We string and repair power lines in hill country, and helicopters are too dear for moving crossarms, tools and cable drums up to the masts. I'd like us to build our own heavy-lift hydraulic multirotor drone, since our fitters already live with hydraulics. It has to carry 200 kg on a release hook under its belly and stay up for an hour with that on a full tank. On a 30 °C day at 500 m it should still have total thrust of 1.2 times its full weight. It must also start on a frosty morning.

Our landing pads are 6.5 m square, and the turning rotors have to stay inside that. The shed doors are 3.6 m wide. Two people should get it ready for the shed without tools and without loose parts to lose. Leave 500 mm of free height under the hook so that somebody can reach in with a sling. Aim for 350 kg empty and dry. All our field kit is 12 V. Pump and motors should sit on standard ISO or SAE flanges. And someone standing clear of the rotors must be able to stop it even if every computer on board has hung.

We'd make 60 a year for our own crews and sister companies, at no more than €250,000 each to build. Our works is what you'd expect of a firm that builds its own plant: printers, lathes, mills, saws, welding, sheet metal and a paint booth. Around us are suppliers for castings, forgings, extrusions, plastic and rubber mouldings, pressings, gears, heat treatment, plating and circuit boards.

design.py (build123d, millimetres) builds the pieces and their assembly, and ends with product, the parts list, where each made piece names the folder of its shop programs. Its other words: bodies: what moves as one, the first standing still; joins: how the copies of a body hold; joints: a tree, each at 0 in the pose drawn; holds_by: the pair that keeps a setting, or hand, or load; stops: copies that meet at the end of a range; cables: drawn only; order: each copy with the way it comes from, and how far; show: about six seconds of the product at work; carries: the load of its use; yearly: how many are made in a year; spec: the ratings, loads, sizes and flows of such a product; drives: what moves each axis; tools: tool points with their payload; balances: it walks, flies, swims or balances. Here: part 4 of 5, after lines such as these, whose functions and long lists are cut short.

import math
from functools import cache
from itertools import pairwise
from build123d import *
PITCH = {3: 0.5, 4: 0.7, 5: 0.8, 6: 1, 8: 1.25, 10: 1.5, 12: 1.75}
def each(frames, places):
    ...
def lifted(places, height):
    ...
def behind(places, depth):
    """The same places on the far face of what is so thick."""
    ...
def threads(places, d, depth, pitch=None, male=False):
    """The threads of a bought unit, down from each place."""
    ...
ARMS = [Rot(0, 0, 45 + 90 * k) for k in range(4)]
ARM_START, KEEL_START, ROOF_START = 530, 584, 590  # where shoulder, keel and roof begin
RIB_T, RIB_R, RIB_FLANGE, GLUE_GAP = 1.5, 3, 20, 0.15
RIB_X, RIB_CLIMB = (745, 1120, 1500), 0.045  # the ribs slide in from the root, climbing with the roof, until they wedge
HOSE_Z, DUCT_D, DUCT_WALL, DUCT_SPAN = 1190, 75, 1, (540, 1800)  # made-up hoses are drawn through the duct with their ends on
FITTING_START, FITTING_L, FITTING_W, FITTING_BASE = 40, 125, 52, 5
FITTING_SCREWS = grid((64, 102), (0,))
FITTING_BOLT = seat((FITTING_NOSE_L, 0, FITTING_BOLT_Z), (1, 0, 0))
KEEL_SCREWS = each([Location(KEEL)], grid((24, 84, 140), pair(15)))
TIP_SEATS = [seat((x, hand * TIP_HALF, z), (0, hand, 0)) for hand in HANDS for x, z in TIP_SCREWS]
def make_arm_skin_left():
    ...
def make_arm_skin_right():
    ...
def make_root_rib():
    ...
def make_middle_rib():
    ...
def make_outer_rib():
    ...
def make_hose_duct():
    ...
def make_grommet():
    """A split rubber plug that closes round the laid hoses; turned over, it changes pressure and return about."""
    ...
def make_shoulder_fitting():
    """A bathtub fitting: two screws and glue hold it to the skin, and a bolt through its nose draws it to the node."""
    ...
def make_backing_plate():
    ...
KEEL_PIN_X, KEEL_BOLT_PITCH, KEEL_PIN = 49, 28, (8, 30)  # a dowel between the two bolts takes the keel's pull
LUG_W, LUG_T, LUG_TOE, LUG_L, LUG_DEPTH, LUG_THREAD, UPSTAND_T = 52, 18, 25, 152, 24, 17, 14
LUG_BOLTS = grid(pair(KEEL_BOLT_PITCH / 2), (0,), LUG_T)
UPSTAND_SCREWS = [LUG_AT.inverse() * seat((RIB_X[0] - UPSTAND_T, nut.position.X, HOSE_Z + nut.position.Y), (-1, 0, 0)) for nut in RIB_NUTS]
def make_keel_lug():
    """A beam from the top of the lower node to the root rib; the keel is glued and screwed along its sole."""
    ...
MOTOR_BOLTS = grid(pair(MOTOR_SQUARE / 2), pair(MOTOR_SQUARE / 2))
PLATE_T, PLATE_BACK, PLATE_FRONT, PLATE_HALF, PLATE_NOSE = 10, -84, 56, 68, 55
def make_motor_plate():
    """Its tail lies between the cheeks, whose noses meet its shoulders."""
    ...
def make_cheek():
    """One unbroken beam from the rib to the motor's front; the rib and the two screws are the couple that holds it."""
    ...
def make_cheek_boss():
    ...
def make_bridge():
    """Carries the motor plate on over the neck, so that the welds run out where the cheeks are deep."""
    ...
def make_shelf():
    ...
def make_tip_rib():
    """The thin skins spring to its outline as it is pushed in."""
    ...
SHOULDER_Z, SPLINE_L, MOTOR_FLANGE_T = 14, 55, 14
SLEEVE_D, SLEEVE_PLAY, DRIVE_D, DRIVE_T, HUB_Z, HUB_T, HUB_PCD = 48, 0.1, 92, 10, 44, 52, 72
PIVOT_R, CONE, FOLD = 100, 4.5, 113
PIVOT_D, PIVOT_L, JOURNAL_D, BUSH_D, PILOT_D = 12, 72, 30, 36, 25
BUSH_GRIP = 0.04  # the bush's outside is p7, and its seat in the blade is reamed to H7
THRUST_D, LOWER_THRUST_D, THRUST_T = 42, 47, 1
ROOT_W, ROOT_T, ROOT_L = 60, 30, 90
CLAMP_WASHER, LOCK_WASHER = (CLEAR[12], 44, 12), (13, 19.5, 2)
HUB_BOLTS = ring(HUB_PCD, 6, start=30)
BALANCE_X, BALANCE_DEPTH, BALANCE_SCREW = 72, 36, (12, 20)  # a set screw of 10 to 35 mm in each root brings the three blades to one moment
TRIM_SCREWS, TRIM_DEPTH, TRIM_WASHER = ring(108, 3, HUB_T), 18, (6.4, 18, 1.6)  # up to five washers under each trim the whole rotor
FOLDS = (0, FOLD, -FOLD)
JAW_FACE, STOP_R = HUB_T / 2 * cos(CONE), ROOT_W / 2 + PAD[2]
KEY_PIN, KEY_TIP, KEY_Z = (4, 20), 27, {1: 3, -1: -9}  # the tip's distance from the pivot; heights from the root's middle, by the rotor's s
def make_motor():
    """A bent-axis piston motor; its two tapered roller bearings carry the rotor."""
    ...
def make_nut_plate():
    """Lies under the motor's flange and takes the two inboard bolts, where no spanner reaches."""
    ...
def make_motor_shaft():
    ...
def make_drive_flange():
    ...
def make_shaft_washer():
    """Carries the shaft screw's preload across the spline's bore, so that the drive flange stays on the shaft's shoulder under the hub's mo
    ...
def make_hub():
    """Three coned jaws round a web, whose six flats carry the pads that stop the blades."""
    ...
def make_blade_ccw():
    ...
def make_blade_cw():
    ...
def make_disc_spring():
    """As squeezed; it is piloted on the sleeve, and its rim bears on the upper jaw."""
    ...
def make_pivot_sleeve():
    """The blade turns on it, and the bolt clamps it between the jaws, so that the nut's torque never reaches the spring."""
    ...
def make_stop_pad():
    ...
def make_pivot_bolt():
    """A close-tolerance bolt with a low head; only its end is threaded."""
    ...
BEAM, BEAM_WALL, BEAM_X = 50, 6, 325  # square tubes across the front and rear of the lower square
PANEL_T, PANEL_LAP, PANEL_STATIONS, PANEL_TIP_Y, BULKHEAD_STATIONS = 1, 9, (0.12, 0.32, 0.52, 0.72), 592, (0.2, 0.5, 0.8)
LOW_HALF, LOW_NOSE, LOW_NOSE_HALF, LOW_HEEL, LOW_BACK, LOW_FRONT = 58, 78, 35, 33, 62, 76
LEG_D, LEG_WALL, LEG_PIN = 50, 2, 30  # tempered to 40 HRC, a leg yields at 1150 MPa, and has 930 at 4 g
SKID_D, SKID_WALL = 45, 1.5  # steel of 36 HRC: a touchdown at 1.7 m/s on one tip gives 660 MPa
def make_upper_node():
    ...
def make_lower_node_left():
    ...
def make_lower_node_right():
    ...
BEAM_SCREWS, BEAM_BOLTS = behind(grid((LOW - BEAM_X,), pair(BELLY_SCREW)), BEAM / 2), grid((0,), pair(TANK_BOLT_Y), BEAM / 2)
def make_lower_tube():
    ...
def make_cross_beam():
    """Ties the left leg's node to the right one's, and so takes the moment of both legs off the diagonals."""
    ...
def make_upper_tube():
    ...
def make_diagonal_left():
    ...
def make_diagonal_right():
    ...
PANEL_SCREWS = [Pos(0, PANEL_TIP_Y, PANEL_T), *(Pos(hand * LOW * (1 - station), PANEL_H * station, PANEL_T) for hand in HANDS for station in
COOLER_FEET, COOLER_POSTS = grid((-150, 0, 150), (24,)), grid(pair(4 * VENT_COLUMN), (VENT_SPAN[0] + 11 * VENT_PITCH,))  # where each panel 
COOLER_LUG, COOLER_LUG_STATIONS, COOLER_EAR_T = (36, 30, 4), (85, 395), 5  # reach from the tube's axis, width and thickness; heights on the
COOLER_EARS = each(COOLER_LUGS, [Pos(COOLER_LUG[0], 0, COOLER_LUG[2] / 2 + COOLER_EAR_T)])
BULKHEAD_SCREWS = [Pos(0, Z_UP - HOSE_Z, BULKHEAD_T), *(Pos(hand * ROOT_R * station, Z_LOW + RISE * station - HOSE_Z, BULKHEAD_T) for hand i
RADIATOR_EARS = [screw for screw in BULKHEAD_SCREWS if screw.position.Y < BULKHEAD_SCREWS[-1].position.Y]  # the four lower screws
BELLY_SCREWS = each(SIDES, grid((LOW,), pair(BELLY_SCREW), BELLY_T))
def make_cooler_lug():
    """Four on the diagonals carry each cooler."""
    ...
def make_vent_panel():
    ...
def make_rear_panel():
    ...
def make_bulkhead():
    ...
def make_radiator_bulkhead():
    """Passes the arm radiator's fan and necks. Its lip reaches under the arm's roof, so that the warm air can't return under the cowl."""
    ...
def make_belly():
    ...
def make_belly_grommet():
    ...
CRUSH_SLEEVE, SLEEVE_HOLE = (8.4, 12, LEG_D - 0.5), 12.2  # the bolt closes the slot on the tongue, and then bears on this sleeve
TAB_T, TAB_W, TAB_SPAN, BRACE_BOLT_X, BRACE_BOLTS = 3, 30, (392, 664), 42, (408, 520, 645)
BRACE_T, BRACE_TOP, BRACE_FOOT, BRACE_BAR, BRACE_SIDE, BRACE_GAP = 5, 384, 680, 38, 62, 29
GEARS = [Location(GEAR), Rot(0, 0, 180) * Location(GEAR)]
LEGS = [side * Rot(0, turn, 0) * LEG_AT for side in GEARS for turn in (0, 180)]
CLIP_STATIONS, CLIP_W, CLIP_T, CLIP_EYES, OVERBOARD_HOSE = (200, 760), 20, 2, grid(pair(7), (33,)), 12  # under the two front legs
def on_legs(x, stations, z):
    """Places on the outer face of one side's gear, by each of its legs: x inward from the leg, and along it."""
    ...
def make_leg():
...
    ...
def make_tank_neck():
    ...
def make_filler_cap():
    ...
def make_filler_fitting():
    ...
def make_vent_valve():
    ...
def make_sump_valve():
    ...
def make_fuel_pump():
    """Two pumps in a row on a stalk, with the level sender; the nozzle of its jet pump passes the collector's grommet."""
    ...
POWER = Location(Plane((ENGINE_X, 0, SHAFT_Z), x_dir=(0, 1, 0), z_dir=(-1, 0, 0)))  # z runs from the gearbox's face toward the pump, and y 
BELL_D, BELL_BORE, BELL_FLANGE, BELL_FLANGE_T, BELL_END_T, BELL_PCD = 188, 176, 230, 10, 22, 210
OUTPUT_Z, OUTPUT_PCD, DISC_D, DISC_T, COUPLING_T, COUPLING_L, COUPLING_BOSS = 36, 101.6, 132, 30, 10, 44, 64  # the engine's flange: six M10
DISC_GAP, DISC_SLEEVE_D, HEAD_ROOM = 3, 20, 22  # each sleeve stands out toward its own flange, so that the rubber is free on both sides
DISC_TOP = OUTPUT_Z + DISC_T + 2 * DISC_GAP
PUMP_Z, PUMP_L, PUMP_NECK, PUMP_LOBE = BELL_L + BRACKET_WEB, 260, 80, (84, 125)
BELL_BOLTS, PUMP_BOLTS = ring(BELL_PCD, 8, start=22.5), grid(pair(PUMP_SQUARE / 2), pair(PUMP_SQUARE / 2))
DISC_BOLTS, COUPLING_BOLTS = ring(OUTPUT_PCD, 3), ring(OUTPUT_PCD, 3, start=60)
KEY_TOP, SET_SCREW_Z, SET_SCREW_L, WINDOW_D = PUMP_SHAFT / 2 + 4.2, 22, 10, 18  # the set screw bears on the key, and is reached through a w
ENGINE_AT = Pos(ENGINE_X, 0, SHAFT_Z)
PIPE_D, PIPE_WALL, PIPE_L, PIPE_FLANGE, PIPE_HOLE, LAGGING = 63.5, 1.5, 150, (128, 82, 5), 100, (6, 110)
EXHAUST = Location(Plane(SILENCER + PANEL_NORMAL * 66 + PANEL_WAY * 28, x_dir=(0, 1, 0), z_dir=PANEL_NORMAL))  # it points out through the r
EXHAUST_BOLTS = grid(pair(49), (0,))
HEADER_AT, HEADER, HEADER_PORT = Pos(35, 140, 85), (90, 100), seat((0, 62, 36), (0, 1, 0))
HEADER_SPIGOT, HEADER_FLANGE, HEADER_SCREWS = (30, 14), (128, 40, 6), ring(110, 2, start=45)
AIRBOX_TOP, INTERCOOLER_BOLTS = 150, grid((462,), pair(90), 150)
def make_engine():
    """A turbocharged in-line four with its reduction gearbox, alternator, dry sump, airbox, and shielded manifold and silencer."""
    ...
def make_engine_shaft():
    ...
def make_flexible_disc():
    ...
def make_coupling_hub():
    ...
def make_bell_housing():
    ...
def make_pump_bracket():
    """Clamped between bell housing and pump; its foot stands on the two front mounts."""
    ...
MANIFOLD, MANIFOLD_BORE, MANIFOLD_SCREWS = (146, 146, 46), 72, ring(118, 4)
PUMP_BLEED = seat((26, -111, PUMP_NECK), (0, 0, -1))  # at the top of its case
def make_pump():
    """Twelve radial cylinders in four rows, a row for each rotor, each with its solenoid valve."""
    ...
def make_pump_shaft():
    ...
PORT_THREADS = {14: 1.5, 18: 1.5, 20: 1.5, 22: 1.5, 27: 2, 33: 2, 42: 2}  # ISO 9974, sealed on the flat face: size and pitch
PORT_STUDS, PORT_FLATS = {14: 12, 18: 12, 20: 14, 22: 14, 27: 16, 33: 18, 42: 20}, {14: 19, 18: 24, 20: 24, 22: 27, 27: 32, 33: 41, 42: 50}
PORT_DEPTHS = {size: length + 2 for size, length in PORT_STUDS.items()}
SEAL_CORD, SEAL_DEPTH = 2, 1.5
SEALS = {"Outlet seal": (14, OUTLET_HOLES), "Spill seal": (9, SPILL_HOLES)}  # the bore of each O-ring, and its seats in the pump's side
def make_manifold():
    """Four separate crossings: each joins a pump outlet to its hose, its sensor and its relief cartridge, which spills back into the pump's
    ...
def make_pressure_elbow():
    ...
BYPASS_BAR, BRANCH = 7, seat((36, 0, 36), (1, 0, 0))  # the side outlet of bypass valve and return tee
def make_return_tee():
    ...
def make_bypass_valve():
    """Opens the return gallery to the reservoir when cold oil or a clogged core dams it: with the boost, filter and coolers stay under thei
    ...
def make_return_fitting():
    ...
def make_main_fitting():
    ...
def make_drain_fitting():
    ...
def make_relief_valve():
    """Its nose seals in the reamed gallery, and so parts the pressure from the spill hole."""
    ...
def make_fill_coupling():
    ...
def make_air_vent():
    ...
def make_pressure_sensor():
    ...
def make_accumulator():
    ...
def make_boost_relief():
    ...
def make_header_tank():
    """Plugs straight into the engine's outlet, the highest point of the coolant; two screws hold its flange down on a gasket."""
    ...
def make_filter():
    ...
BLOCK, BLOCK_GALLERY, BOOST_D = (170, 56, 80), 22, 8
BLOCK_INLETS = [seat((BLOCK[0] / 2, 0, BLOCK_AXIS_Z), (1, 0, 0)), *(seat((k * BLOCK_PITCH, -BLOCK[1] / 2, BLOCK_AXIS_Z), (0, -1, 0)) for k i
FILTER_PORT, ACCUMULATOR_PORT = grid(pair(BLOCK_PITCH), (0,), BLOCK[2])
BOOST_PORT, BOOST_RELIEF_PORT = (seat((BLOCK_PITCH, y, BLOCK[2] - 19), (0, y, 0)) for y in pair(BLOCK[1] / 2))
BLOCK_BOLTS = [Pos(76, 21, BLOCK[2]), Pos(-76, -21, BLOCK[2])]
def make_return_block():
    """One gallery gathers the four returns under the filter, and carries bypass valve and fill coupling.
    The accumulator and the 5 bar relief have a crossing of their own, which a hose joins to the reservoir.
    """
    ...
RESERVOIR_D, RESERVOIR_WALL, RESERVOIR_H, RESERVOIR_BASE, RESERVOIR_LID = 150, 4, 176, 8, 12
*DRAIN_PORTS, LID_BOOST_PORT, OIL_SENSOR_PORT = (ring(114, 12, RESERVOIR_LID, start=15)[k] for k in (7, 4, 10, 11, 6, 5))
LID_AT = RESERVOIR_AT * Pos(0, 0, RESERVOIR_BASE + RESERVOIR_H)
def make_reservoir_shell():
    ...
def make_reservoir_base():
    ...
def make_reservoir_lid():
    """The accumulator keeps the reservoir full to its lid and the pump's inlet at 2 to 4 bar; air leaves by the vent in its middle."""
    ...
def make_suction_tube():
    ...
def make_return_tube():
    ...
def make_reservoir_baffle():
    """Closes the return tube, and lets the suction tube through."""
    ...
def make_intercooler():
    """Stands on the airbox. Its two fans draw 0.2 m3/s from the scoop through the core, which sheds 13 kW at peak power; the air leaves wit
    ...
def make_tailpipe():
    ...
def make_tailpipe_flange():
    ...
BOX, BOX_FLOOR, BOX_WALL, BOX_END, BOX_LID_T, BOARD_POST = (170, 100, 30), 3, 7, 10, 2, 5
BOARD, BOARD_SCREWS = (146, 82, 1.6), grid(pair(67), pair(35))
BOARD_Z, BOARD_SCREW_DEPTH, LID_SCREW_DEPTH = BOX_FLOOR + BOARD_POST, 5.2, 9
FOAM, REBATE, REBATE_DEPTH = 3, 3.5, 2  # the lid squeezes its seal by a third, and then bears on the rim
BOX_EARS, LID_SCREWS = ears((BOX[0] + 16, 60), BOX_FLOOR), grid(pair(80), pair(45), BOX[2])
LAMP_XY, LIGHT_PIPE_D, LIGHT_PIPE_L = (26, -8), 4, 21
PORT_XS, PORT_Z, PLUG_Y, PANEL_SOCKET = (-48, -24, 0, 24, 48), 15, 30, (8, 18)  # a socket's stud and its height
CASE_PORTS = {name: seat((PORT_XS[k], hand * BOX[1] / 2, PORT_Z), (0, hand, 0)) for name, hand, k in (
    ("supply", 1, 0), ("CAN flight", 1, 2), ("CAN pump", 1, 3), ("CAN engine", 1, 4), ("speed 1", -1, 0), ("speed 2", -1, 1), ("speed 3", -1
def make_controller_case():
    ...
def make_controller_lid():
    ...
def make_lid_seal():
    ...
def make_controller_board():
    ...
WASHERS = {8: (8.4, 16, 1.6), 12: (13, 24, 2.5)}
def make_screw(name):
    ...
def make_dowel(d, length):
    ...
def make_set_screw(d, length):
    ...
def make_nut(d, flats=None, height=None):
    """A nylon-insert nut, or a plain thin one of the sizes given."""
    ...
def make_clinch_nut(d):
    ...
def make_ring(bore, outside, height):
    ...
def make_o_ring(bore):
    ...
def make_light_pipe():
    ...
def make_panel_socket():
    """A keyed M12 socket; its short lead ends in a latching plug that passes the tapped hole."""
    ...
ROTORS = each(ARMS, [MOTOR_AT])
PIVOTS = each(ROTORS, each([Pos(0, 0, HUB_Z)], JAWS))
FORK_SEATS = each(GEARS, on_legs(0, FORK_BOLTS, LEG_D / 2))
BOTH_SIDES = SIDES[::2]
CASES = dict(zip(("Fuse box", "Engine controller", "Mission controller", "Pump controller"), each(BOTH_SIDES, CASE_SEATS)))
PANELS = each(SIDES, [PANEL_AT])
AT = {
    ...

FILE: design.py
    "Return block": [PORT_SIDE * BLOCK_AT], "Return fitting": each([PORT_SIDE * BLOCK_AT], BLOCK_INLETS),
    "Filter": [PORT_SIDE * BLOCK_AT * FILTER_PORT], "Accumulator": [PORT_SIDE * BLOCK_AT * ACCUMULATOR_PORT],
    "Boost relief": [PORT_SIDE * BLOCK_AT * BOOST_RELIEF_PORT], "Oil sensor": [PORT_SIDE * LID_AT * OIL_SENSOR_PORT],
    **{name: [place] for name, place in CASES.items()}, "Battery": [BATTERY_AT], "Flight controller": [FLIGHT_AT],
    "Controller case": [CASE_AT], "Controller board": lifted([CASE_AT], BOARD_Z), "Controller lid": lifted([CASE_AT], BOX[2]), "Panel socket": each([CASE_AT], CASE_PORTS.values()),
    "Lid seal": lifted([CASE_AT], BOX[2] - REBATE_DEPTH), "Light pipe": [CASE_AT * Pos(*LAMP_XY, BOX[2] + BOX_LID_T)],
}
SCREWS = {  # standard, and the places of the heads; those without a lock nut or lock washer go in with medium threadlocker
    "Panel screw": ("ISO7380 M4x8", each(PANELS, PANEL_SCREWS)),
    "Bulkhead screw": ("ISO7380 M4x8", each(AT["Radiator bulkhead"], [screw for screw in BULKHEAD_SCREWS if screw not in RADIATOR_EARS]) + each(AT["Bulkhead"], BULKHEAD_SCREWS)),
    "Radiator screw": ("ISO4762 M4x12", each(AT["Radiator bulkhead"], lifted(RADIATOR_EARS, ARM_EAR_T))),
    "Belly screw": ("ISO7380 M4x8", each(AT["Belly"], BELLY_SCREWS)),
    "Leg screw": ("ISO4762 M8x75", each(GEARS, behind(on_legs(0, [LEG_PIN], 0), LOW_HEEL))),
    "Fork bolt": ("ISO4762 M8x65", lifted(FORK_SEATS, WASHERS[8][2])),
    "Brace bolt": ("ISO7380 M6x16", each(AT["Brace"], on_legs(BRACE_BOLT_X, BRACE_BOLTS, BRACE_T))),
    "Fitting screw": ("ISO7380 M8x16", each(AT["Shoulder fitting"], lifted(FITTING_SCREWS, FITTING_BASE))),
    "Keel screw": ("ISO7380 M8x16", each(ARMS, KEEL_SCREWS)),
    "Tip screw": ("ISO7380 M8x20", each(ARMS, TIP_SEATS)),
    "Shoulder bolt": ("ISO4762 M10x30", each(AT["Shoulder fitting"], [FITTING_BOLT])),
    "Keel bolt": ("ISO4762 M10x35", each(AT["Keel lug"], LUG_BOLTS)),
    "Upstand screw": ("ISO4762 M6x20", each(AT["Keel lug"], UPSTAND_SCREWS)),
    "Motor bolt": ("ISO4762 M12x40", each(ROTORS, lifted(MOTOR_BOLTS, PLATE_T))),
    "Shaft screw": ("ISO4762 M12x35", lifted(AT["Lock washer"], LOCK_WASHER[2])),
    "Hub bolt": ("ISO4762 M8x75", each(AT["Hub"], lifted(HUB_BOLTS, HUB_T))),
    "Trim screw": ("ISO7380 M6x16", lifted(AT["Trim washer"], TRIM_WASHER[2])),
    "Bracket screw": ("ISO7380 M8x16", lifted([foot for feet in BRACKET_FEET.values() for foot in feet], BRACKET_T)),
    "Cowl screw": ("ISO7380 M5x8", COWL_SCREWS),
    "Filler screw": ("ISO7380 M4x8", each([FILLER_AT], FILLER_SCREWS)),
    "Tank bolt": ("ISO4762 M6x60", each(AT["Cross beam"], behind(BEAM_BOLTS, BEAM))),
    "Bearer bolt": ("ISO4762 M8x20", each(BOTH_SIDES, lifted(BEARER_BOLTS, FIREWALL_T + ENGINE_BEARER[2]))),
    "Mount screw": ("ISO4762 M10x16", behind(MOUNTS, FIREWALL_T + ENGINE_BEARER[2])),
    "Disc bolt": ("ISO4762 M10x45", lifted(AT["Engine sleeve"], DISC_T + DISC_GAP)),
    "Coupling bolt": ("ISO4762 M10x35", each([POWER], lifted(COUPLING_BOLTS, DISC_TOP + COUPLING_T))),
    "Bell screw": ("ISO4762 M8x25", each([POWER], lifted(BELL_BOLTS, BELL_FLANGE_T))),
    "Pump screw": ("ISO4762 M12x45", lifted(AT["Pump washer"], WASHERS[12][2])),
    "Manifold screw": ("ISO4762 M12x70", each(AT["Manifold"], lifted(MANIFOLD_SCREWS, MANIFOLD[2]))),
    "Header screw": ("ISO4762 M6x16", each(AT["Header tank"], lifted(HEADER_SCREWS, HEADER_FLANGE[2]))),
    "Intercooler screw": ("ISO4762 M6x16", each([ENGINE_AT], lifted(INTERCOOLER_BOLTS, 4))),
    "Tailpipe screw": ("ISO4762 M8x20", each(AT["Tailpipe flange"], lifted(EXHAUST_BOLTS, PIPE_FLANGE[2]))),

    "Tray screw": ("ISO7380 M6x12", each(BOTH_SIDES, lifted(TRAY_SCREWS, TRAY_T))),
    "Tie screw": ("ISO7380 M6x12", each(BOTH_SIDES, lifted(TRAY_TIES, TRAY_T))),
    "Ear screw": ("ISO7380 M6x16", each(PANELS, COOLER_EARS)),
    "Cooler screw": ("ISO7380 M5x8", each(PANELS, lifted(COOLER_FEET + COOLER_POSTS, PANEL_T))),
    "Reservoir screw": ("ISO7380 M6x16", each(AT["Reservoir base"], ears(RESERVOIR_EARS, RESERVOIR_BASE))),
    "Block screw": ("ISO4762 M6x90", each(AT["Return block"], BLOCK_BOLTS)),
    "Battery screw": ("ISO7380 M6x12", each([BATTERY_AT], ears(BATTERY_EARS, 3))),
    "Unit screw": ("ISO4762 M5x10", each(CASES.values(), ears(CASE_EARS, 3))),
    "Avionics screw": ("ISO4762 M5x10", each([FLIGHT_AT], ears(FLIGHT_EARS, 3)) + each([CASE_AT], BOX_EARS)),
    "Board screw": ("ISO4762 M3x6", each(AT["Controller board"], lifted(BOARD_SCREWS, BOARD[2]))),
    "Lid screw": ("ISO7380 M4x8", each([CASE_AT], lifted(LID_SCREWS, BOX_LID_T))),
}
AT.update({name: places for name, (_, places) in SCREWS.items()})
LOCK_NUTS = {  # size, the bolt, and what it grips
    "Fork nut": (8, "Fork bolt", LEG_D + 2 * WASHERS[8][2]), "Brace nut": (6, "Brace bolt", BRACE_T + TAB_T), "Motor nut": (12, "Motor bolt", PLATE_T + MOTOR_FLANGE_T),
    "Hub nut": (8, "Hub bolt", HUB_T + DRIVE_T), "Pivot nut": (12, "Pivot bolt", 2 * JAW_FACE + WASHERS[12][2]), "Hook nut": (10, "Hook pin", HOOK_PIN[1]),
    "Bearer nut": (8, "Bearer bolt", FIREWALL_T + ENGINE_BEARER[2] + CRADLE_T)}
CLINCH_NUTS = {  # size, the screw, and what it grips
    "Cowl nut": (5, "Cowl screw", COWL_T + BRACKET_T), "Unit nut": (5, "Unit screw", 3 + CRADLE_T), "Tray nut": (6, "Tray screw", TRAY_T + CRADLE_T),
    "Avionics nut": (5, "Avionics screw", 3 + TRAY_T), "Battery nut": (6, "Battery screw", 3 + TRAY_T),
    "Tank nut": (6, "Tank bolt", BEAM + TANK_END_T), "Tie nut": (6, "Tie screw", 2 * TRAY_T), "Upstand nut": (6, "Upstand screw", UPSTAND_T + RIB_T),
    "Reservoir nut": (6, "Reservoir screw", RESERVOIR_BASE + TRAY_T), "Block nut": (6, "Block screw", BLOCK[2] + TRAY_T),
    "Ear nut": (6, "Ear screw", COOLER_EAR_T + COOLER_LUG[2])}
AT.update({name: behind(AT[bolt], grip) for name, (_, bolt, grip) in (LOCK_NUTS | CLINCH_NUTS).items()})
AT["Motor nut"] = [nut for k, nut in enumerate(AT["Motor nut"]) if k % 4 > 1]  # the inboard bolts go into the nut plate


def placed(name, piece):
    return [place * piece for place in AT[name]]


def screws(name):
    return placed(name, make_screw(SCREWS[name][0]))


def nuts(name):
    return placed(name, make_nut(LOCK_NUTS[name][0]) if name in LOCK_NUTS else make_clinch_nut(CLINCH_NUTS[name][0]))


if __name__ == "__main__":
    assembly = Compound(children=[
        *placed("Lower node left", make_lower_node_left()),  # Lower node left
        *placed("Lower node right", make_lower_node_right()),  # Lower node right
        *placed("Upper node", make_upper_node()),  # Upper node
        *placed("Lower tube", make_lower_tube()),  # Lower tube
        *placed("Cross beam", make_cross_beam()),  # Cross beam
        *placed("Upper tube", make_upper_tube()),  # Upper tube
        *placed("Diagonal left", make_diagonal_left()),  # Diagonal left
        *placed("Diagonal right", make_diagonal_right()),  # Diagonal right
        *placed("Cradle side", make_cradle_side()),  # Cradle side
        *placed("Floor bearer", make_floor_bearer()),  # Floor bearer
        *placed("Hook lug", make_hook_lug()),  # Hook lug
        *placed("Tray lug", make_tray_lug()),  # Tray lug
        *placed("Cooler lug", make_cooler_lug()),  # Cooler lug
        *placed("Rear panel", make_rear_panel()),  # Rear panel
        *placed("Vent panel", make_vent_panel()),  # Vent panel
        *placed("Bulkhead", make_bulkhead()),  # Bulkhead
        *placed("Radiator bulkhead", make_radiator_bulkhead()),  # Radiator bulkhead
        *placed("Belly", make_belly()),  # Belly
        *placed("Belly grommet", make_belly_grommet()),  # Belly grommet
        *placed("Leg", make_leg()),  # Leg
        *placed("Leg plug", make_leg_plug()),  # Leg plug
        *placed("Hose clip", make_hose_clip()),  # Hose clip
        *placed("Brace tab", make_brace_tab()),  # Brace tab
        *placed("Fork", make_fork()),  # Fork
        *placed("Crush sleeve", make_ring(*CRUSH_SLEEVE)),  # Crush sleeve
        *placed("Fork washer", make_ring(*WASHERS[8])),  # Fork washer
        *placed("Brace", make_brace()),  # Brace
        *placed("Skid", make_skid()),  # Skid
        *placed("Skid plug", make_skid_plug()),  # Skid plug
        *placed("Arm skin left", make_arm_skin_left()),  # Arm skin left
        *placed("Arm skin right", make_arm_skin_right()),  # Arm skin right
        *placed("Root rib", make_root_rib()),  # Root rib
        *placed("Middle rib", make_middle_rib()),  # Middle rib
        *placed("Outer rib", make_outer_rib()),  # Outer rib
        *placed("Hose duct", make_hose_duct()),  # Hose duct
        *placed("Grommet", make_grommet()),  # Grommet
        *placed("Shoulder fitting", make_shoulder_fitting()),  # Shoulder fitting
        *placed("Backing plate", make_backing_plate()),  # Backing plate
        *placed("Keel lug", make_keel_lug()),  # Keel lug
        *placed("Keel pin", make_dowel(*KEEL_PIN)),  # Keel pin
        *placed("Motor plate", make_motor_plate()),  # Motor plate
        *placed("Bridge", make_bridge()),  # Bridge
        *placed("Tip rib", make_tip_rib()),  # Tip rib
        *placed("Shelf", make_shelf()),  # Shelf
        *placed("Cheek", make_cheek()),  # Cheek
        *placed("Cheek boss", make_cheek_boss()),  # Cheek boss
        *placed("Motor", make_motor()),  # Motor
        *placed("Motor shaft", make_motor_shaft()),  # Motor shaft
        *placed("Nut plate", make_nut_plate()),  # Nut plate
        *placed("Drive flange", make_drive_flange()),  # Drive flange
        *placed("Hub", make_hub()),  # Hub
        *placed("Stop pad", make_stop_pad()),  # Stop pad
        *placed("Key pin", make_dowel(*KEY_PIN)),  # Key pin
        *placed("Shaft washer", make_shaft_washer()),  # Shaft washer
        *placed("Lock washer", make_ring(*LOCK_WASHER)),  # Lock washer
        *placed("Blade CW", make_blade_cw()),  # Blade CW
        *placed("Blade CCW", make_blade_ccw()),  # Blade CCW
        *placed("Pivot sleeve", make_pivot_sleeve()),  # Pivot sleeve
        *placed("Pivot bush", make_ring(JOURNAL_D, BUSH_D + BUSH_GRIP, ROOT_T)),  # Pivot bush
        *placed("Thrust washer", make_ring(PILOT_D + 0.1, THRUST_D, THRUST_T)),  # Thrust washer
        *placed("Lower thrust washer", make_ring(JOURNAL_D + 0.1, LOWER_THRUST_D, THRUST_T)),  # Lower thrust washer
        *placed("Balance screw", make_set_screw(*BALANCE_SCREW)),  # Balance screw
        *placed("Trim washer", make_ring(*TRIM_WASHER)),  # Trim washer
        *placed("Disc spring", make_disc_spring()),  # Disc spring
        *placed("Pivot bolt", make_pivot_bolt()),  # Pivot bolt
        *placed("Pivot washer", make_ring(*WASHERS[12])),  # Pivot washer
        *placed("Cowl", make_cowl()),  # Cowl
        *placed("Scoop floor", make_scoop_floor()),  # Scoop floor
        *placed("Scoop wall", make_scoop_wall()),  # Scoop wall
        *placed("Scoop frame", make_scoop_frame()),  # Scoop frame
        *placed("Scoop seal", make_scoop_seal()),  # Scoop seal
        *placed("Nose bracket", make_nose_bracket()),  # Nose bracket
        *placed("Side bracket", make_side_bracket()),  # Side bracket
        *placed("Tail bracket", make_tail_bracket()),  # Tail bracket
        *placed("Antenna", make_antenna()),  # Antenna
        *placed("Antenna nut", make_nut(12, 18, 6)),  # Antenna nut
        *placed("Tank bottom", make_tank_bottom()),  # Tank bottom
        *placed("Tank top", make_tank_top()),  # Tank top
        *placed("Tank end", make_tank_end()),  # Tank end
        *placed("Cross baffle", make_cross_baffle()),  # Cross baffle
        *placed("Long baffle", make_long_baffle()),  # Long baffle
        *placed("Collector wall", make_collector_wall()),  # Collector wall
        *placed("Collector floor", make_collector_floor()),  # Collector floor
        *placed("Collector grommet", make_belly_grommet()),  # Collector grommet
        *placed("Tank pad", make_tank_pad()),  # Tank pad
        *placed("Tank neck", make_tank_neck()),  # Tank neck
        *placed("Fuel pump", make_fuel_pump()),  # Fuel pump
        *placed("Filler fitting", make_filler_fitting()),  # Filler fitting
        *placed("Vent valve", make_vent_valve()),  # Vent valve
        *placed("Sump valve", make_sump_valve()),  # Sump valve
        *placed("Fire boot", make_fire_boot()),  # Fire boot
        *placed("Filler cup", make_filler_cup()),  # Filler cup
        *placed("Filler cap", make_filler_cap()),  # Filler cap
        *placed("Cargo hook", make_cargo_hook()),  # Cargo hook
        *placed("Hook pin", make_hook_pin()),  # Hook pin
        *placed("Stop button", make_stop_button()),  # Stop button
        *placed("Stop button nut", make_nut(22, 27, 6)),  # Stop button nut
        *placed("Termination receiver", make_termination_receiver()),  # Termination receiver
        *placed("Receiver nut", make_nut(22, 27, 6)),  # Receiver nut
        *placed("Master switch", make_master_switch()),  # Master switch
        *placed("Switch nut", make_nut(22, 27, 6)),  # Switch nut
        *placed("Firewall", make_firewall()),  # Firewall
        *placed("Engine bearer", make_engine_bearer()),  # Engine bearer
        *placed("Rubber mount", make_rubber_mount()),  # Rubber mount
        *placed("Mount base", make_mount_base()),  # Mount base
        *placed("Mount stud", make_mount_stud()),  # Mount stud
        *placed("Engine", make_engine()),  # Engine
        *placed("Engine shaft", make_engine_shaft()),  # Engine shaft
        *placed("Header tank", make_header_tank()),  # Header tank
        *placed("Flexible disc", make_flexible_disc()),  # Flexible disc
        *placed("Engine sleeve", make_ring(10.5, DISC_SLEEVE_D, DISC_T + DISC_GAP)),  # Engine sleeve
        *placed("Pump sleeve", make_ring(10, DISC_SLEEVE_D, DISC_T + DISC_GAP)),  # Pump sleeve
        *placed("Coupling hub", make_coupling_hub()),  # Coupling hub
        *placed("Set screw", make_set_screw(8, SET_SCREW_L)),  # Set screw
        *placed("Bell housing", make_bell_housing()),  # Bell housing
        *placed("Pump bracket", make_pump_bracket()),  # Pump bracket
        *placed("Pump", make_pump()),  # Pump
        *placed("Pump shaft", make_pump_shaft()),  # Pump shaft
        *placed("Bleed coupling", make_fill_coupling()),  # Bleed coupling
        *placed("Pump washer", make_ring(*WASHERS[12])),  # Pump washer
        *placed("Manifold", make_manifold()),  # Manifold
        *placed("Outlet seal", make_o_ring(SEALS["Outlet seal"][0])),  # Outlet seal
        *placed("Spill seal", make_o_ring(SEALS["Spill seal"][0])),  # Spill seal
        *placed("Pressure elbow", make_pressure_elbow()),  # Pressure elbow
        *placed("Relief valve", make_relief_valve()),  # Relief valve
        *placed("Pressure sensor", make_pressure_sensor()),  # Pressure sensor
        *placed("Intercooler", make_intercooler()),  # Intercooler
        *placed("Tailpipe flange", make_tailpipe_flange()),  # Tailpipe flange
        *placed("Tailpipe", make_tailpipe()),  # Tailpipe
        *placed("Lagging", make_ring(PIPE_D - 0.6, PIPE_D + 2 * LAGGING[0], LAGGING[1])),  # Lagging
        *placed("Avionics tray", make_avionics_tray()),  # Avionics tray
        *placed("Oil tray", make_oil_tray()),  # Oil tray
        *placed("Radiator", make_side_cooler()),  # Radiator
        *placed("Rear radiator", make_end_cooler()),  # Rear radiator
        *placed("Arm radiator", make_arm_radiator()),  # Arm radiator
        *placed("Oil cooler", make_side_cooler()),  # Oil cooler
        *placed("Front oil cooler", make_end_cooler()),  # Front oil cooler
        *placed("Reservoir base", make_reservoir_base()),  # Reservoir base
        *placed("Reservoir shell", make_reservoir_shell()),  # Reservoir shell
        *placed("Reservoir lid", make_reservoir_lid()),  # Reservoir lid
        *placed("Suction tube", make_suction_tube()),  # Suction tube
        *placed("Return tube", make_return_tube()),  # Return tube
        *placed("Reservoir baffle", make_reservoir_baffle()),  # Reservoir baffle
        *placed("Air vent", make_air_vent()),  # Air vent
        *placed("Return tee", make_return_tee()),  # Return tee
        *placed("Main fitting", make_main_fitting()),  # Main fitting
        *placed("Drain fitting", make_drain_fitting()),  # Drain fitting
        *placed("Boost fitting", make_drain_fitting()),  # Boost fitting
        *placed("Fill coupling", make_fill_coupling()),  # Fill coupling
        *placed("Return block", make_return_block()),  # Return block
        *placed("Return fitting", make_return_fitting()),  # Return fitting
        *placed("Bypass valve", make_bypass_valve()),  # Bypass valve
        *placed("Filter", make_filter()),  # Filter
        *placed("Accumulator", make_accumulator()),  # Accumulator
        *placed("Boost relief", make_boost_relief()),  # Boost relief
        *placed("Oil sensor", make_pressure_sensor()),  # Oil sensor
        *placed("Fuse box", make_fuse_box()),  # Fuse box
        *placed("Engine controller", make_engine_controller()),  # Engine controller
        *placed("Mission controller", make_mission_controller()),  # Mission controller
        *placed("Pump controller", make_pump_controller()),  # Pump controller
        *placed("Battery", make_battery()),  # Battery
        *placed("Flight controller", make_flight_controller()),  # Flight controller
        *placed("Controller case", make_controller_case()),  # Controller case
        *placed("Controller board", make_controller_board()),  # Controller board
        *placed("Controller lid", make_controller_lid()),  # Controller lid
        *placed("Lid seal", make_lid_seal()),  # Lid seal
        *placed("Light pipe", make_light_pipe()),  # Light pipe
        *placed("Panel socket", make_panel_socket()),  # Panel socket
        *screws("Panel screw"),  # Panel screw
        *screws("Bulkhead screw"),  # Bulkhead screw
        *screws("Radiator screw"),  # Radiator screw
        *screws("Belly screw"),  # Belly screw
        *screws("Leg screw"),  # Leg screw
        *screws("Fork bolt"),  # Fork bolt
        *screws("Brace bolt"),  # Brace bolt
        *screws("Fitting screw"),  # Fitting screw
        *screws("Keel screw"),  # Keel screw
        *screws("Tip screw"),  # Tip screw
        *screws("Shoulder bolt"),  # Shoulder bolt
        *screws("Keel bolt"),  # Keel bolt
        *screws("Upstand screw"),  # Upstand screw
        *screws("Motor bolt"),  # Motor bolt
        *screws("Shaft screw"),  # Shaft screw
        *screws("Hub bolt"),  # Hub bolt
        *screws("Trim screw"),  # Trim screw
        *screws("Bracket screw"),  # Bracket screw
        *screws("Cowl screw"),  # Cowl screw
        *screws("Filler screw"),  # Filler screw
        *screws("Tank bolt"),  # Tank bolt
        *screws("Bearer bolt"),  # Bearer bolt
        *screws("Mount screw"),  # Mount screw
        *screws("Disc bolt"),  # Disc bolt
        *screws("Coupling bolt"),  # Coupling bolt
        *screws("Bell screw"),  # Bell screw
        *screws("Pump screw"),  # Pump screw
        *screws("Manifold screw"),  # Manifold screw
        *screws("Header screw"),  # Header screw
        *screws("Intercooler screw"),  # Intercooler screw
        *screws("Tailpipe screw"),  # Tailpipe screw
        *screws("Tray screw"),  # Tray screw
        *screws("Tie screw"),  # Tie screw
        *screws("Ear screw"),  # Ear screw
        *screws("Cooler screw"),  # Cooler screw
        *screws("Reservoir screw"),  # Reservoir screw
        *screws("Block screw"),  # Block screw
        *screws("Battery screw"),  # Battery screw
        *screws("Unit screw"),  # Unit screw
        *screws("Avionics screw"),  # Avionics screw
        *screws("Board screw"),  # Board screw
        *screws("Lid screw"),  # Lid screw
        *nuts("Fork nut"),  # Fork nut
        *nuts("Brace nut"),  # Brace nut
        *nuts("Motor nut"),  # Motor nut
        *nuts("Hub nut"),  # Hub nut
        *nuts("Pivot nut"),  # Pivot nut
        *nuts("Tank nut"),  # Tank nut
        *nuts("Hook nut"),  # Hook nut
        *nuts("Tie nut"),  # Tie nut
        *nuts("Upstand nut"),  # Upstand nut
        *nuts("Bearer nut"),  # Bearer nut
        *nuts("Cowl nut"),  # Cowl nut
        *nuts("Unit nut"),  # Unit nut
        *nuts("Tray nut"),  # Tray nut
        *nuts("Avionics nut"),  # Avionics nut
        *nuts("Battery nut"),  # Battery nut
        *nuts("Reservoir nut"),  # Reservoir nut
        *nuts("Block nut"),  # Block nut
        *nuts("Ear nut"),  # Ear nut
        *placed("Mount nut", make_nut(10)),  # Mount nut
    ])


# ---------------------------------------------------------------- Pieces

BAR, STRONG, SHEET = "aluminium 6061-T6", "aluminium 7075-T6", "aluminium 5052-H32"
OLIVE, SLATE, BLACK, BRIGHT = "#5a5b52 paint", "#3c3e3a paint", "#17181a paint", "aluminium"
MADE = {
    (BAR, BLACK): ("Lower node left", "Lower node right", "Upper node", "Lower tube", "Cross beam", "Upper tube", "Diagonal left", "Diagonal right", "Floor bearer", "Hook lug", "Tray lug",
                   "Cooler lug", "Motor plate", "Bridge", "Cheek", "Cheek boss", "Shelf", "Tip rib"),
    (BAR, BRIGHT): ("Leg plug", "Backing plate", "Engine bearer", "Avionics tray", "Oil tray", "Tank neck", "Bell housing", "Return block", "Reservoir base", "Reservoir shell",
                    "Reservoir lid", "Suction tube", "Return tube", "Controller case", "Controller lid"),
    (BAR, "#8f897a paint"): ("Brace",),
    (STRONG, BRIGHT): ("Hub", "Manifold"),
    (STRONG, OLIVE): ("Shoulder fitting",),
    (STRONG, BLACK): ("Keel lug",),
    (SHEET, OLIVE): ("Arm skin left", "Arm skin right", "Cowl", "Scoop floor", "Scoop wall", "Scoop frame"),
    (SHEET, SLATE): ("Vent panel", "Rear panel", "Bulkhead", "Radiator bulkhead", "Belly"),
    ("aluminium 6061-T4", BLACK): ("Cradle side",),
    (SHEET, BRIGHT): ("Root rib", "Middle rib", "Outer rib", "Nose bracket", "Side bracket", "Tail bracket", "Tank bottom", "Tank top", "Tank end",
                      "Cross baffle", "Long baffle", "Collector wall", "Collector floor", "Reservoir baffle"),
    ("alloy steel 42CrMo4", BLACK): ("Leg", "Fork", "Skid"),
    ("structural steel S355", BLACK): ("Brace tab",),
    ("structural steel S355", "zinc steel"): ("Nut plate", "Pump bracket"),
    ("stainless steel 420", "stainless steel"): ("Pivot sleeve",),
    ("alloy steel 42CrMo4", "zinc steel"): ("Drive flange", "Shaft washer", "Coupling hub"),
    ("stainless steel 304", "stainless steel"): ("Firewall", "Tailpipe", "Tailpipe flange"),
    (STRONG, "#2b2c2a paint"): ("Blade CW", "Blade CCW"),
    ("PA6", "black plastic"): ("Hose duct",),
    ("FR4", "green plastic"): ("Controller board",)}


def unit(name, grams, finish, material="aluminium", tapped=()):
    return {"bought": name, "grams": grams, "finish": finish, "material": material, **({"threads": tapped} if tapped else {})}


def stud(d, length=None, pitch=None, place=Pos()):
    return threads([place], d, length or PORT_STUDS[d], pitch or PORT_THREADS[d], male=True)


MOTOR = "bent-axis piston motor 50 cm3, 350 bar, 400 bar peak, 50 kW, ISO 7653-D, with high-pressure shaft seal and Hall speed sensor 8-32 V"
ENGINE = "turbocharged in-line four aircraft engine 998 cm3, 224 kW at 10340 rpm, with gearbox 3.83:1, oil-to-coolant exchanger, throttle servo, starter and alternator 14 V 180 A"
DISC = "flexible coupling disc 1000 N m, cord-reinforced rubber with six bonded steel sleeves"
MOUNT = "waisted engine mount 60 x 40, rubber bonded between an M10 stud and an M10 insert, 2 kN"
PUMP = "digital displacement pump 128 cm3, 12 cylinders, 4 outlets, 350 bar, 400 bar peak, 2700 rpm, SAE C-C"
CASTING, PLASTIC, PLATED = "#9a9488 paint", "black plastic", "zinc steel"
BRIGHT_SCREWS = ("Leg screw", "Fork bolt", "Tip screw", "Shoulder bolt", "Keel bolt", "Hub bolt", "Trim screw")
BOUGHT = {
    "Motor": unit(MOTOR, 7400, CASTING),
    "Motor shaft": unit(MOTOR, 1000, "steel", "steel", threads([Pos(0, 0, SHOULDER_Z + SPLINE_L)], 12, 30)),
    "Engine": unit(ENGINE, 90300, CASTING, tapped=threads(INTERCOOLER_BOLTS, 6, 16) + threads(each([EXHAUST], EXHAUST_BOLTS), 8, 16)
                   + threads(each([HEADER_AT], HEADER_SCREWS), 6, 12) + threads(each([ENGINE_AT.inverse() * POWER], BELL_BOLTS), 8, 18)),
    "Engine shaft": unit(ENGINE, 2000, "steel", "steel", threads(lifted(DISC_BOLTS + COUPLING_BOLTS, OUTPUT_Z), 10, 12)),
    "Header tank": unit("coolant header tank 0.5 litres with pressure cap 1.4 bar, two-hole flange and gasket", 380, BRIGHT),
    "Flexible disc": unit(DISC, 375, "black rubber", "rubber"),
    "Engine sleeve": unit(DISC, 59, PLATED, "steel"),

    "Pump sleeve": unit(DISC, 61, PLATED, "steel", threads([Pos(0, 0, DISC_T + DISC_GAP)], 10, DISC_T + DISC_GAP)),
    "Pump": unit(PUMP, 46900, "#30507a paint", "steel", threads(lifted(MANIFOLD_SCREWS, PUMP_L), 12, 28) + threads([PUMP_BLEED], 14, PORT_DEPTHS[14], PORT_THREADS[14])),
    "Pump shaft": unit(PUMP, 1100, "steel", "steel"),
    "Rubber mount": unit(MOUNT, 90, "black rubber", "rubber"),
    "Mount base": unit(MOUNT, 80, PLATED, "steel", threads(behind([Pos()], 0), 10, 14)),
    "Mount stud": unit(MOUNT, 80, PLATED, "steel", stud(10, 20, PITCH[10], Pos(0, 0, 20))),
    "Intercooler": unit("charge air cooler 270 x 120, with inlet flange and two shrouded fans 120 mm 12 V 60 W", 2500, BRIGHT),
    **{name: unit(f"{kind}, core 0.11 m2 x 50, {necks} necks, with shrouded fan 250 mm 12 V 300 W", grams, "black paint", tapped=threads(COOLER_FEET + COOLER_POSTS, 5, COOLER_FOOT_T))
       for name, kind, necks, grams in (("Radiator", "coolant radiator", "top", 4400), ("Rear radiator", "coolant radiator", "rear", 4400),
                                        ("Oil cooler", "oil cooler 16 bar", "top", 5200), ("Front oil cooler", "oil cooler 16 bar", "rear", 5200))},
    "Arm radiator": unit(f"coolant radiator, core 0.11 m2 x {ARM_CORE}, rear necks, with shrouded fan 250 mm 12 V 300 W", 3800, "black paint"),
    "Lagging": unit("exhaust sleeve 63.5 x 6 x 110 of basalt fibre, with band clips", 110, "grey fabric", "basalt felt"),
    "Pressure elbow": unit("swivel hose elbow DN16, M22x1.5 ISO 9974, 420 bar", 240, PLATED, "steel", stud(22)),
    "Return fitting": unit("hose end DN16, M27x2 ISO 9974", 70, BRIGHT, tapped=stud(27)),
    "Main fitting": unit("hose end DN32, M42x2 ISO 9974", 180, BRIGHT, tapped=stud(42)),
    **dict.fromkeys(("Drain fitting", "Boost fitting"), unit("hose end DN8, M14x1.5 ISO 9974", 20, BRIGHT, tapped=stud(14))),
    **dict.fromkeys(("Fill coupling", "Bleed coupling"), unit("fill and bleed coupling with check valve and cap, M14x1.5", 50, PLATED, "steel", stud(14))),
    "Air vent": unit("automatic float air vent for oil, 16 bar, M14x1.5", 70, BRIGHT, tapped=stud(14)),
    "Bypass valve": unit(f"cooler bypass valve {BYPASS_BAR} bar, 250 l/min, in a banjo with hose end DN25, M33x2", 420, BRIGHT, tapped=stud(33)),
    "Return tee": unit("swivel run tee with two hose ends DN25, M33x2 ISO 9974", 230, BRIGHT, tapped=stud(33)),
    "Relief valve": unit("relief and anti-cavitation cartridge 400 bar, 95 l/min, M20x1.5", 160, PLATED, "steel", stud(20)),
    "Pressure sensor": unit("pressure transmitter 600 bar, 8-32 V, M14x1.5", 60, "stainless steel", "steel", stud(14)),
    "Accumulator": unit("low-pressure bladder vessel 2.5 litres, 16 bar, gas charge 1.8 bar, M18x1.5", 1600, "red paint", tapped=stud(18)),
    "Boost relief": unit("relief valve 5 bar with hose tail, M14x1.5", 60, PLATED, "steel", stud(14)),
    "Oil sensor": unit("pressure and temperature transmitter 10 bar, 150 C, 8-32 V, M14x1.5", 60, "stainless steel", "steel", stud(14)),
    "Filter": unit("in-line return filter 10 micron with bypass, 340 l/min, 16 bar, M33x2", 1150, "white paint", tapped=stud(33)),
    "Fuel pump": unit("twin in-tank fuel pump 12 V 90 W with pressure regulator, jet pump, foot valve and level sender, M36x2", 930, BRIGHT, tapped=stud(NECK_THREAD, 14, NECK_PITCH)),
    "Filler cap": unit("sealed filler cap M36x2", 80, "red paint", tapped=stud(NECK_THREAD, 14, NECK_PITCH)),
    "Filler cup": unit("recessed fuel filler 90 mm with drain and hose tail DN38", 300, BRIGHT, tapped=threads([Pos(0, 0, CUP_SEAT)], NECK_THREAD, 17, NECK_PITCH) + threads(FILLER_SCREWS, 4, CUP_FLANGE_T)),
    **{name: unit(f"{kind}, M36x2", 90, BRIGHT, tapped=stud(NECK_THREAD, 14, NECK_PITCH))
       for name, kind in (("Filler fitting", "hose tail DN38"), ("Vent valve", "float and roll-over vent valve with hose tail"), ("Sump valve", "push-to-drain fuel valve"))},
    "Fire boot": unit(f"flame-resistant firewall grommet {BOOT_BORE} x {BOOT_D}", 30, "black rubber", "FKM rubber"),
    "Cargo hook": unit("electric release cargo hook 450 kg, 12 V 60 W", 1100, BRIGHT),
    "Hook pin": unit("shoulder screw ISO 7379 12 x 80, M10", 95, PLATED, "steel", stud(10, 16, PITCH[10], Pos(0, 0, -HOOK_PIN[1]))),
    "Battery": unit("LiFePO4 starter battery 12 V 12 Ah with protection and thermistor", 2300, PLASTIC, "ABS"),
    "Fuse box": unit("power distribution box 12 V 200 A with main contactor, starter relay and electronically fused outputs, switched and reset over CAN", 950, PLASTIC, "PA6"),
    "Engine controller": unit("engine control unit 12 V 90 W, CAN", 900, "black paint"),
    "Pump controller": unit("pump controller 12 V 150 W, 12 solenoid drivers, CAN", 800, "black paint"),
    "Mission controller": unit("mission computer with radio and satellite receiver 12 V 30 W", 650, "black paint"),
    "Flight controller": unit("flight controller with inertial sensors and barometer 12 V 5 W, CAN", 180, "red paint"),
    "Antenna": unit("whip antenna on a swivel, M12x1", 45, PLASTIC, "PA6", stud(12, 12, 1)),
    "Stop button": unit("emergency stop button 22 mm with guard collar, latching, break contact 12 V 3 A", 80, "red plastic", "PA6", stud(22, 14)),
    "Termination receiver": unit("flight termination receiver 12 V 1 W with its own radio link and whip, break contact 3 A, M22x1.5, with paired hand transmitter", 140, "orange paint", tapped=stud(22, 12, place=Pos(0, 0, 12))),
    "Master switch": unit("battery isolator switch 12 V 200 A, 1000 A for 5 s, with key, M22x1.5", 170, "red plastic", "PA6", stud(22, 14, place=Pos(0, 0, 14))),
    **dict.fromkeys(("Stop button nut", "Receiver nut", "Switch nut"), unit("panel nut M22x1.5", 4, PLASTIC, "PA6", threads([Pos(0, 0, 6)], 22, 6, PORT_THREADS[22]))),
    "Grommet": unit("split four-way hose grommet 70 mm", 40, "black rubber", "rubber"),
    "Belly grommet": unit("grommet 12 x 18 x 1", 2, "black rubber", "rubber"),
    "Collector grommet": unit("FKM grommet 12 x 18 x 1", 3, "black rubber", "FKM rubber"),
    "Stop pad": unit("self-adhesive polyurethane pad 20 x 20 x 3", 1.5, "black rubber", "TPU"),
    "Crush sleeve": unit("spacer sleeve 8.4 x 12 x 49.5", 22, PLATED, "steel"),
    "Tank pad": unit("self-adhesive NBR pad 50 x 120 x 12", 85, "black rubber", "rubber"),
    "Scoop seal": unit(f"self-adhesive silicone foam strip {THROAT_FOAM} x {THROAT_FOAM}", 35, "black rubber", "foam"),
    "Lid seal": unit("self-adhesive EPDM foam strip 3 x 3", 1, "black rubber", "foam"),
    "Skid plug": unit(f"ribbed EPDM tube plug {SKID_D} x {SKID_WALL}", 20, "black rubber", "rubber"),
    "Hose clip": unit(f"bond-on saddle for {LEG_D} mm tube, with two hose eyes of {OVERBOARD_HOSE} mm", 8, PLASTIC, "PA6"),
    "Pivot bolt": unit(f"close-tolerance low-head bolt M12x{PIVOT_L}, class 12.9", 78, PLATED, "steel", stud(12, PIVOT_L - 2 * JAW_FACE + 1, PITCH[12], Pos(0, 0, 1 - 2 * JAW_FACE))),
    "Pivot bush": unit("steel-backed bush with PTFE fabric liner ZGB 30 x 36 x 30, 300 MPa oscillating", 63, "steel", "steel"),
    "Thrust washer": unit("hardened thrust washer AS 2542, 25 x 42 x 1, greased", 7, "steel", "steel"),
    "Lower thrust washer": unit("hardened thrust washer AS 3047, 30 x 47 x 1, greased", 8, "steel", "steel"),
    "Trim washer": unit("wide washer 6.4 x 18 x 1.6", 2.8, PLATED, "steel"),
    "Disc spring": unit("disc spring DIN 2093 C 50, 50 x 25.4 x 1.25, free height 2.85", 14, "blackened steel", "spring steel"),
    "Lock washer": unit("wedge-lock washer pair M12, 13 x 19.5 x 2", 3, PLATED, "steel"),
    "Fork washer": {"bought": "ISO7089 M8"}, "Pump washer": {"bought": "ISO7089 M12"}, "Pivot washer": {"bought": "ISO7089 M12"},
    "Antenna nut": {"bought": "ISO4035 M12x1"}, "Mount nut": {"bought": "ISO7040 M10"}, "Keel pin": {"bought": "ISO2338 {}x{}".format(*KEEL_PIN)},
    "Key pin": {"bought": "ISO2338 {}x{}".format(*KEY_PIN)},
    "Panel socket": unit("sealed panel socket M12x1 with lead and JST GH plug", 14, PLATED, "brass", stud(12, PANEL_SOCKET[0], 1)),
    "Light pipe": unit("light pipe 4 x 21", 1, "clear", "polycarbonate"),
    "Set screw": {"bought": f"ISO4026 M8x{SET_SCREW_L}"}, "Balance screw": {"bought": "ISO4026 M{}x{}".format(*BALANCE_SCREW)},
    **{name: {"bought": f"ORING {bore}x{SEAL_CORD}", "material": "NBR rubber"} for name, (bore, _) in SEALS.items()},
    **{name: {"bought": standard, **({"finish": PLATED} if name in BRIGHT_SCREWS else {})} for name, (standard, _) in SCREWS.items()},
    **{name: {"bought": f"CLINCH M{d}"} for name, (d, _, _) in CLINCH_NUTS.items()},
    **{name: {"bought": f"ISO7040 M{d}"} for name, (d, _, _) in LOCK_NUTS.items()}}


def copies(*names):
    return [f"{name}-{k + 1}" for name in names for k in range(len(AT[name]))]


def share(k, count, *names):
    """The copies that belong to one of so many like groups."""
    return [copy for name in names for i, copy in enumerate(copies(name)) if i * count // len(AT[name]) == k]


PLACE = {copy: place for name, places in AT.items() for copy, place in zip(copies(name), places)}
BULKHEADS = copies("Radiator bulkhead", "Bulkhead")
BLADE_COPIES = [copy for half in (0, 1) for copy in share(half, 2, "Blade CW", "Blade CCW")]
ROTOR_NAMES = ("rear right rotor", "front right rotor", "front left rotor", "rear left rotor")
FOLD_NAMES = [f"{rotor[:-6]} blade {k}" for rotor in ROTOR_NAMES for k in (1, 2, 3)]


def spot(place):
    return tuple(round(v, 3) for v in place.position)


def way(place, direction=(0, 0, 1)):
    return tuple(round(v, 6) for v in (place * Pos(direction)).position - place.position)


# ---------------------------------------------------------------- Joins


def joined(kind, ones, others):
    return [[one, other, kind] for one in ones for other in others]


def nearest_copies(kind, name, *others):
    """Joins each copy to the nearest of the others."""
    return [[copy, min(copies(*others), key=lambda other: (PLACE[other].position - PLACE[copy].position).length), kind] for copy in copies(name)]


LOWER_NODES = [copy for half in (0, 1) for copy in share(half, 2, "Lower node left", "Lower node right")]
BRACKETS = copies("Nose bracket", "Side bracket", "Tail bracket")
JOINS = [  # every weld is TIG; the glue is epoxy, or the backing of a self-adhesive pad or strip
    *joined("weld", copies("Cradle side"), copies("Cross beam", "Floor bearer")), *joined("weld", copies("Floor bearer"), copies("Hook lug")),
    *joined("weld", copies("Tank bottom"), copies("Tank top", "Tank end") + copies("Tank neck")[3:]), *joined("weld", copies("Tank top"), copies("Tank end") + copies("Tank neck")[:3]),
    *joined("weld", copies("Cross baffle"), copies("Tank bottom", "Long baffle", "Collector wall", "Collector floor")), *joined("weld", copies("Tank bottom"), copies("Long baffle")),
    *([baffle_copy, end, "weld"] for baffle_copy, end in zip(copies("Long baffle"), copies("Tank end"))), ["Collector wall-1", "Collector floor-1", "weld"],
    *joined("weld", copies("Suction tube", "Return tube"), copies("Reservoir lid", "Reservoir baffle")),
    *joined("weld", copies("Reservoir shell"), copies("Reservoir base", "Reservoir lid")), ["Tailpipe-1", "Tailpipe flange-1", "weld"], ["Lagging-1", "Tailpipe-1", "clamp"],
    *nearest_copies("press", "Skid plug", "Skid"), ["Light pipe-1", "Controller lid-1", "glue"], ["Lid seal-1", "Controller case-1", "glue"],
    *joined("weld", copies("Cowl"), copies("Scoop floor", "Scoop wall", "Scoop frame")), *joined("weld", copies("Scoop wall"), copies("Scoop floor", "Scoop frame")),
    ["Scoop floor-1", "Scoop frame-1", "weld"], ["Scoop seal-1", "Scoop frame-1", "glue"],
    *joined("glue", copies("Tank pad"), copies("Floor bearer")), *nearest_copies("press", "Tank nut", "Tank end"), *nearest_copies("press", "Tie nut", "Tray lug"),
    *nearest_copies("press", "Ear nut", "Cooler lug"),
    *joined("press", copies("Avionics nut", "Battery nut"), copies("Avionics tray")), *joined("press", copies("Reservoir nut", "Block nut"), copies("Oil tray")),
    *(join for k in range(2) for join in joined("press", share(k, 2, "Unit nut", "Tray nut"), share(k, 2, "Cradle side"))),
    *(join for k, bracket in enumerate(BRACKETS) for join in joined("press", share(k, 4, "Cowl nut"), [bracket]))]
for k in range(4):
    uppers, skins, cheeks = [f"Upper node-{i % 4 + 1}" for i in (k, k + 1)], share(k, 4, "Arm skin left", "Arm skin right"), share(k, 4, "Cheek")
    JOINS += [
        *joined("weld", [LOWER_NODES[k]], [f"Lower tube-{k // 2 + 1}", f"Cross beam-{(k + 1) // 2 % 2 + 1}"] + share(k, 4, "Diagonal left", "Diagonal right")),
        *joined("weld", share(k, 4, "Upper tube"), uppers), [f"Diagonal right-{k + 1}", uppers[0], "weld"], [f"Diagonal left-{k + 1}", uppers[1], "weld"],
        [f"Tray lug-{k + 1}", f"Diagonal {('left', 'right')[k % 2]}-{k + 1}", "weld"], [f"Keel pin-{k + 1}", LOWER_NODES[k], "press"],
        [f"Leg-{k + 1}", f"Brace tab-{k + 1}", "weld"], [f"Fork-{k + 1}", f"Skid-{k // 2 + 1}", "weld"],
        *joined("glue", share(k, 4, "Leg"), [LOWER_NODES[k], f"Leg plug-{k + 1}"]), [f"Hose clip-{k + 1}", f"Leg-{k // 2 + 2}", "glue"],
        *joined("weld", share(k, 4, "Cooler lug")[:2], [f"Diagonal left-{(k - 1) % 4 + 1}"]), *joined("weld", share(k, 4, "Cooler lug")[2:], share(k, 4, "Diagonal right")),
        [*skins, "weld"], *joined("glue", skins, share(k, 4, "Root rib", "Middle rib", "Outer rib", "Tip rib", "Keel lug")),
        *joined("glue", share(k, 4, "Hose duct"), share(k, 4, "Root rib", "Middle rib", "Outer rib")), *joined("press", share(k, 4, "Upstand nut"), share(k, 4, "Root rib")),
        *joined("glue", share(k, 4, "Stop pad"), share(k, 4, "Hub")), *joined("press", share(k, 4, "Key pin"), share(k, 4, "Hub")), [*share(k, 4, "Grommet"), BULKHEADS[k], "press"],
        *joined("weld", cheeks, share(k, 4, "Motor plate", "Bridge", "Shelf", "Tip rib")), [*share(k, 4, "Motor plate", "Bridge"), "weld"],
        *([cheeks[i // 2], boss, "weld"] for i, boss in enumerate(share(k, 4, "Cheek boss"))),
        *([fitting, skin, "glue"] for fitting, skin in zip(share(k, 4, "Shoulder fitting"), skins))]
JOINS += [[bush, blade_copy, "press"] for bush, blade_copy in zip(copies("Pivot bush"), BLADE_COPIES)]

# ---------------------------------------------------------------- Order of assembly


def put(names, direction=(0, 0, 1), travel=900):
    return [{"put": names, "from": direction, "travel": travel}]


def fit(names, direction=(0, 0, 1), travel=90):
    """Brings copies in along a direction of their own; those that come the same way share a step."""
    ways = {}
    for copy in names:
        ways.setdefault(way(PLACE[copy], direction), []).append(copy)
    return [{"put": group, "from": common, "travel": travel} for common, group in ways.items()]


def fasten(names):
    """Screws come in along their own length, and nuts and fittings a little further than their thread."""
    lengths = {name: int(SCREWS[name][0].split("x")[-1]) if name in SCREWS else 20 for name in AT}
    return [step for name in dict.fromkeys(copy.rsplit("-", 1)[0] for copy in names) for step in fit([c for c in names if c in copies(name)], travel=lengths[name] + 2)]


def group(name, steps, direction=(0, 0, 1), travel=900):
    return [{"group": name, "steps": steps}, {"put": [f"@{name}"], "from": direction, "travel": travel}]


DOWN = (0, 0, -1)


def gear_steps(k):
    legs = []
    for leg in range(2 * k, 2 * k + 2):
        steps = [{"put": [f"Leg-{leg + 1}"]}, *fit([f"Brace tab-{leg + 1}"], (-1, 0, 0)), *fit([f"Leg plug-{leg + 1}"], DOWN, 120)]
        clips = fit(share(k, 2, "Hose clip"), (0, 1, 0), 20) if leg == k + 1 else []
        legs += group(f"leg {leg + 1}", steps + clips, way(LEGS[leg], (0, 1, 0)), 100)
    skid = [{"put": share(k, 2, "Skid")}, *put(share(k, 2, "Fork"), travel=200), *fasten(share(k, 2, "Skid plug"))]
    return [*legs, *fasten(share(k, 2, "Leg screw")), *group(f"skid {k + 1}", skid, way(GEARS[k], (0, 1, 0)), 200), *fit(share(k, 2, "Brace")),
            *fit(share(k, 2, "Crush sleeve")), *fasten(share(k, 2, "Fork washer", "Fork bolt", "Fork nut", "Brace bolt", "Brace nut"))]


def arm_steps(k):
    """The skins are welded and painted before any glue or rubber goes in."""
    def mine(*names):
        return share(k, 4, *names)

    outward, right = way(ARMS[k], (1, 0, 0)), way(ARMS[k], (0, -1, 0))
    cheeks = [*put(mine("Cheek")[:1], way(ARMS[k], (0, 1, 0)), 50), *put(mine("Cheek")[1:], right, 50)]
    bracket = [{"put": mine("Motor plate")}, *cheeks, *fit(mine("Bridge"), (-1, 0, 0)), *put(mine("Shelf"), DOWN, 100), *fit(mine("Tip rib"), DOWN), *fasten(mine("Cheek boss"))]
    slide = way(ARMS[k], (-1, 0, -RIB_CLIMB))
    root, middle, outer = (x - ARM_START + 40 for x in RIB_X)
    ribs = [*put(mine("Outer rib"), slide, outer), *put(mine("Middle rib"), slide, middle), *group(f"root rib {k + 1}", [{"put": mine("Root rib")}, *fasten(mine("Upstand nut"))], slide, root)]
    arm = [{"put": mine("Arm skin left")}, *put(mine("Arm skin right"), right, 600), *ribs, *group(f"tip bracket {k + 1}", bracket, outward, 200),
           *fit(mine("Keel lug"), (-1, 0, 0), 250), *fit(mine("Shoulder fitting")), *fit(mine("Backing plate"), DOWN, 30),
           *fasten(mine("Tip screw", "Keel screw", "Upstand screw", "Fitting screw")), *fit(mine("Hose duct"), DOWN, DUCT_SPAN[1] - ARM_START)]
    motor = [{"put": mine("Motor", "Motor shaft")}, *fit(mine("Nut plate"), (-1, 0, 0), 100)]
    return [*put([BULKHEADS[k]], outward, 100), *fasten([screw for screw in copies("Bulkhead screw") if way(PLACE[screw]) == outward]),
            *group(f"arm {k + 1}", arm, outward, 300), *({"put": mine(name), "path": [(0, 0, 150), way(ARMS[k], (0, 300, 0))]} for name in ("Keel pin", "Keel bolt")), *fasten(mine("Shoulder bolt")), *put(mine("Grommet"), way(ARMS[k], (-1, 0, 0)), 20),
            *group(f"motor {k + 1}", motor, way(ROTORS[k], DOWN), 250), *put(mine("Motor nut"), way(ROTORS[k], (1, 0, 0)), 100), *fasten(mine("Motor bolt"))]


def rotor_steps(k):
    def mine(*names):
        return share(k, 4, *names)

    steps = [{"put": mine("Drive flange")}, *fit(mine("Hub")), *fasten(mine("Hub bolt", "Hub nut", "Trim washer", "Trim screw")), *fit(mine("Stop pad")), *fit(mine("Key pin"))]
    for j in range(3 * k, 3 * k + 3):
        bush, screw, sleeve, under, over, spring = share(j, 12, "Pivot bush", "Balance screw", "Pivot sleeve", "Lower thrust washer", "Thrust washer", "Disc spring")
        root = [{"put": [BLADE_COPIES[j]]}, *fit([bush]), *fit([screw], travel=BALANCE_DEPTH), *fit([sleeve]), *fit([under], DOWN), *fit([over]), *fit([spring])]
        lead_in = way(PIVOTS[j] * Rot(0, 0, math.copysign(FOLD - 90, FOLDS[j % 3])), (1, 0, 0))
        steps += [*group(f"blade {j + 1}", root, lead_in, 80), *fit([f"Pivot bolt-{j + 1}"]), *fasten([f"Pivot washer-{j + 1}", f"Pivot nut-{j + 1}"])]
    return [*group(ROTOR_NAMES[k], steps, way(ROTORS[k]), 400), *fit(mine("Shaft washer")), *fit(mine("Lock washer")), *fasten(mine("Shaft screw"))]


def one_by_one(*names):
    """Pieces that each come in along their own z."""
    return [step for name in names for step in fit(copies(name), travel=300)]


def tray_steps(k, name, *clinched):
    return [*group(name.lower(), [{"put": copies(name)}, *fasten(copies(*clinched))]), *fasten(share(k, 2, "Tray screw", "Tie screw"))]
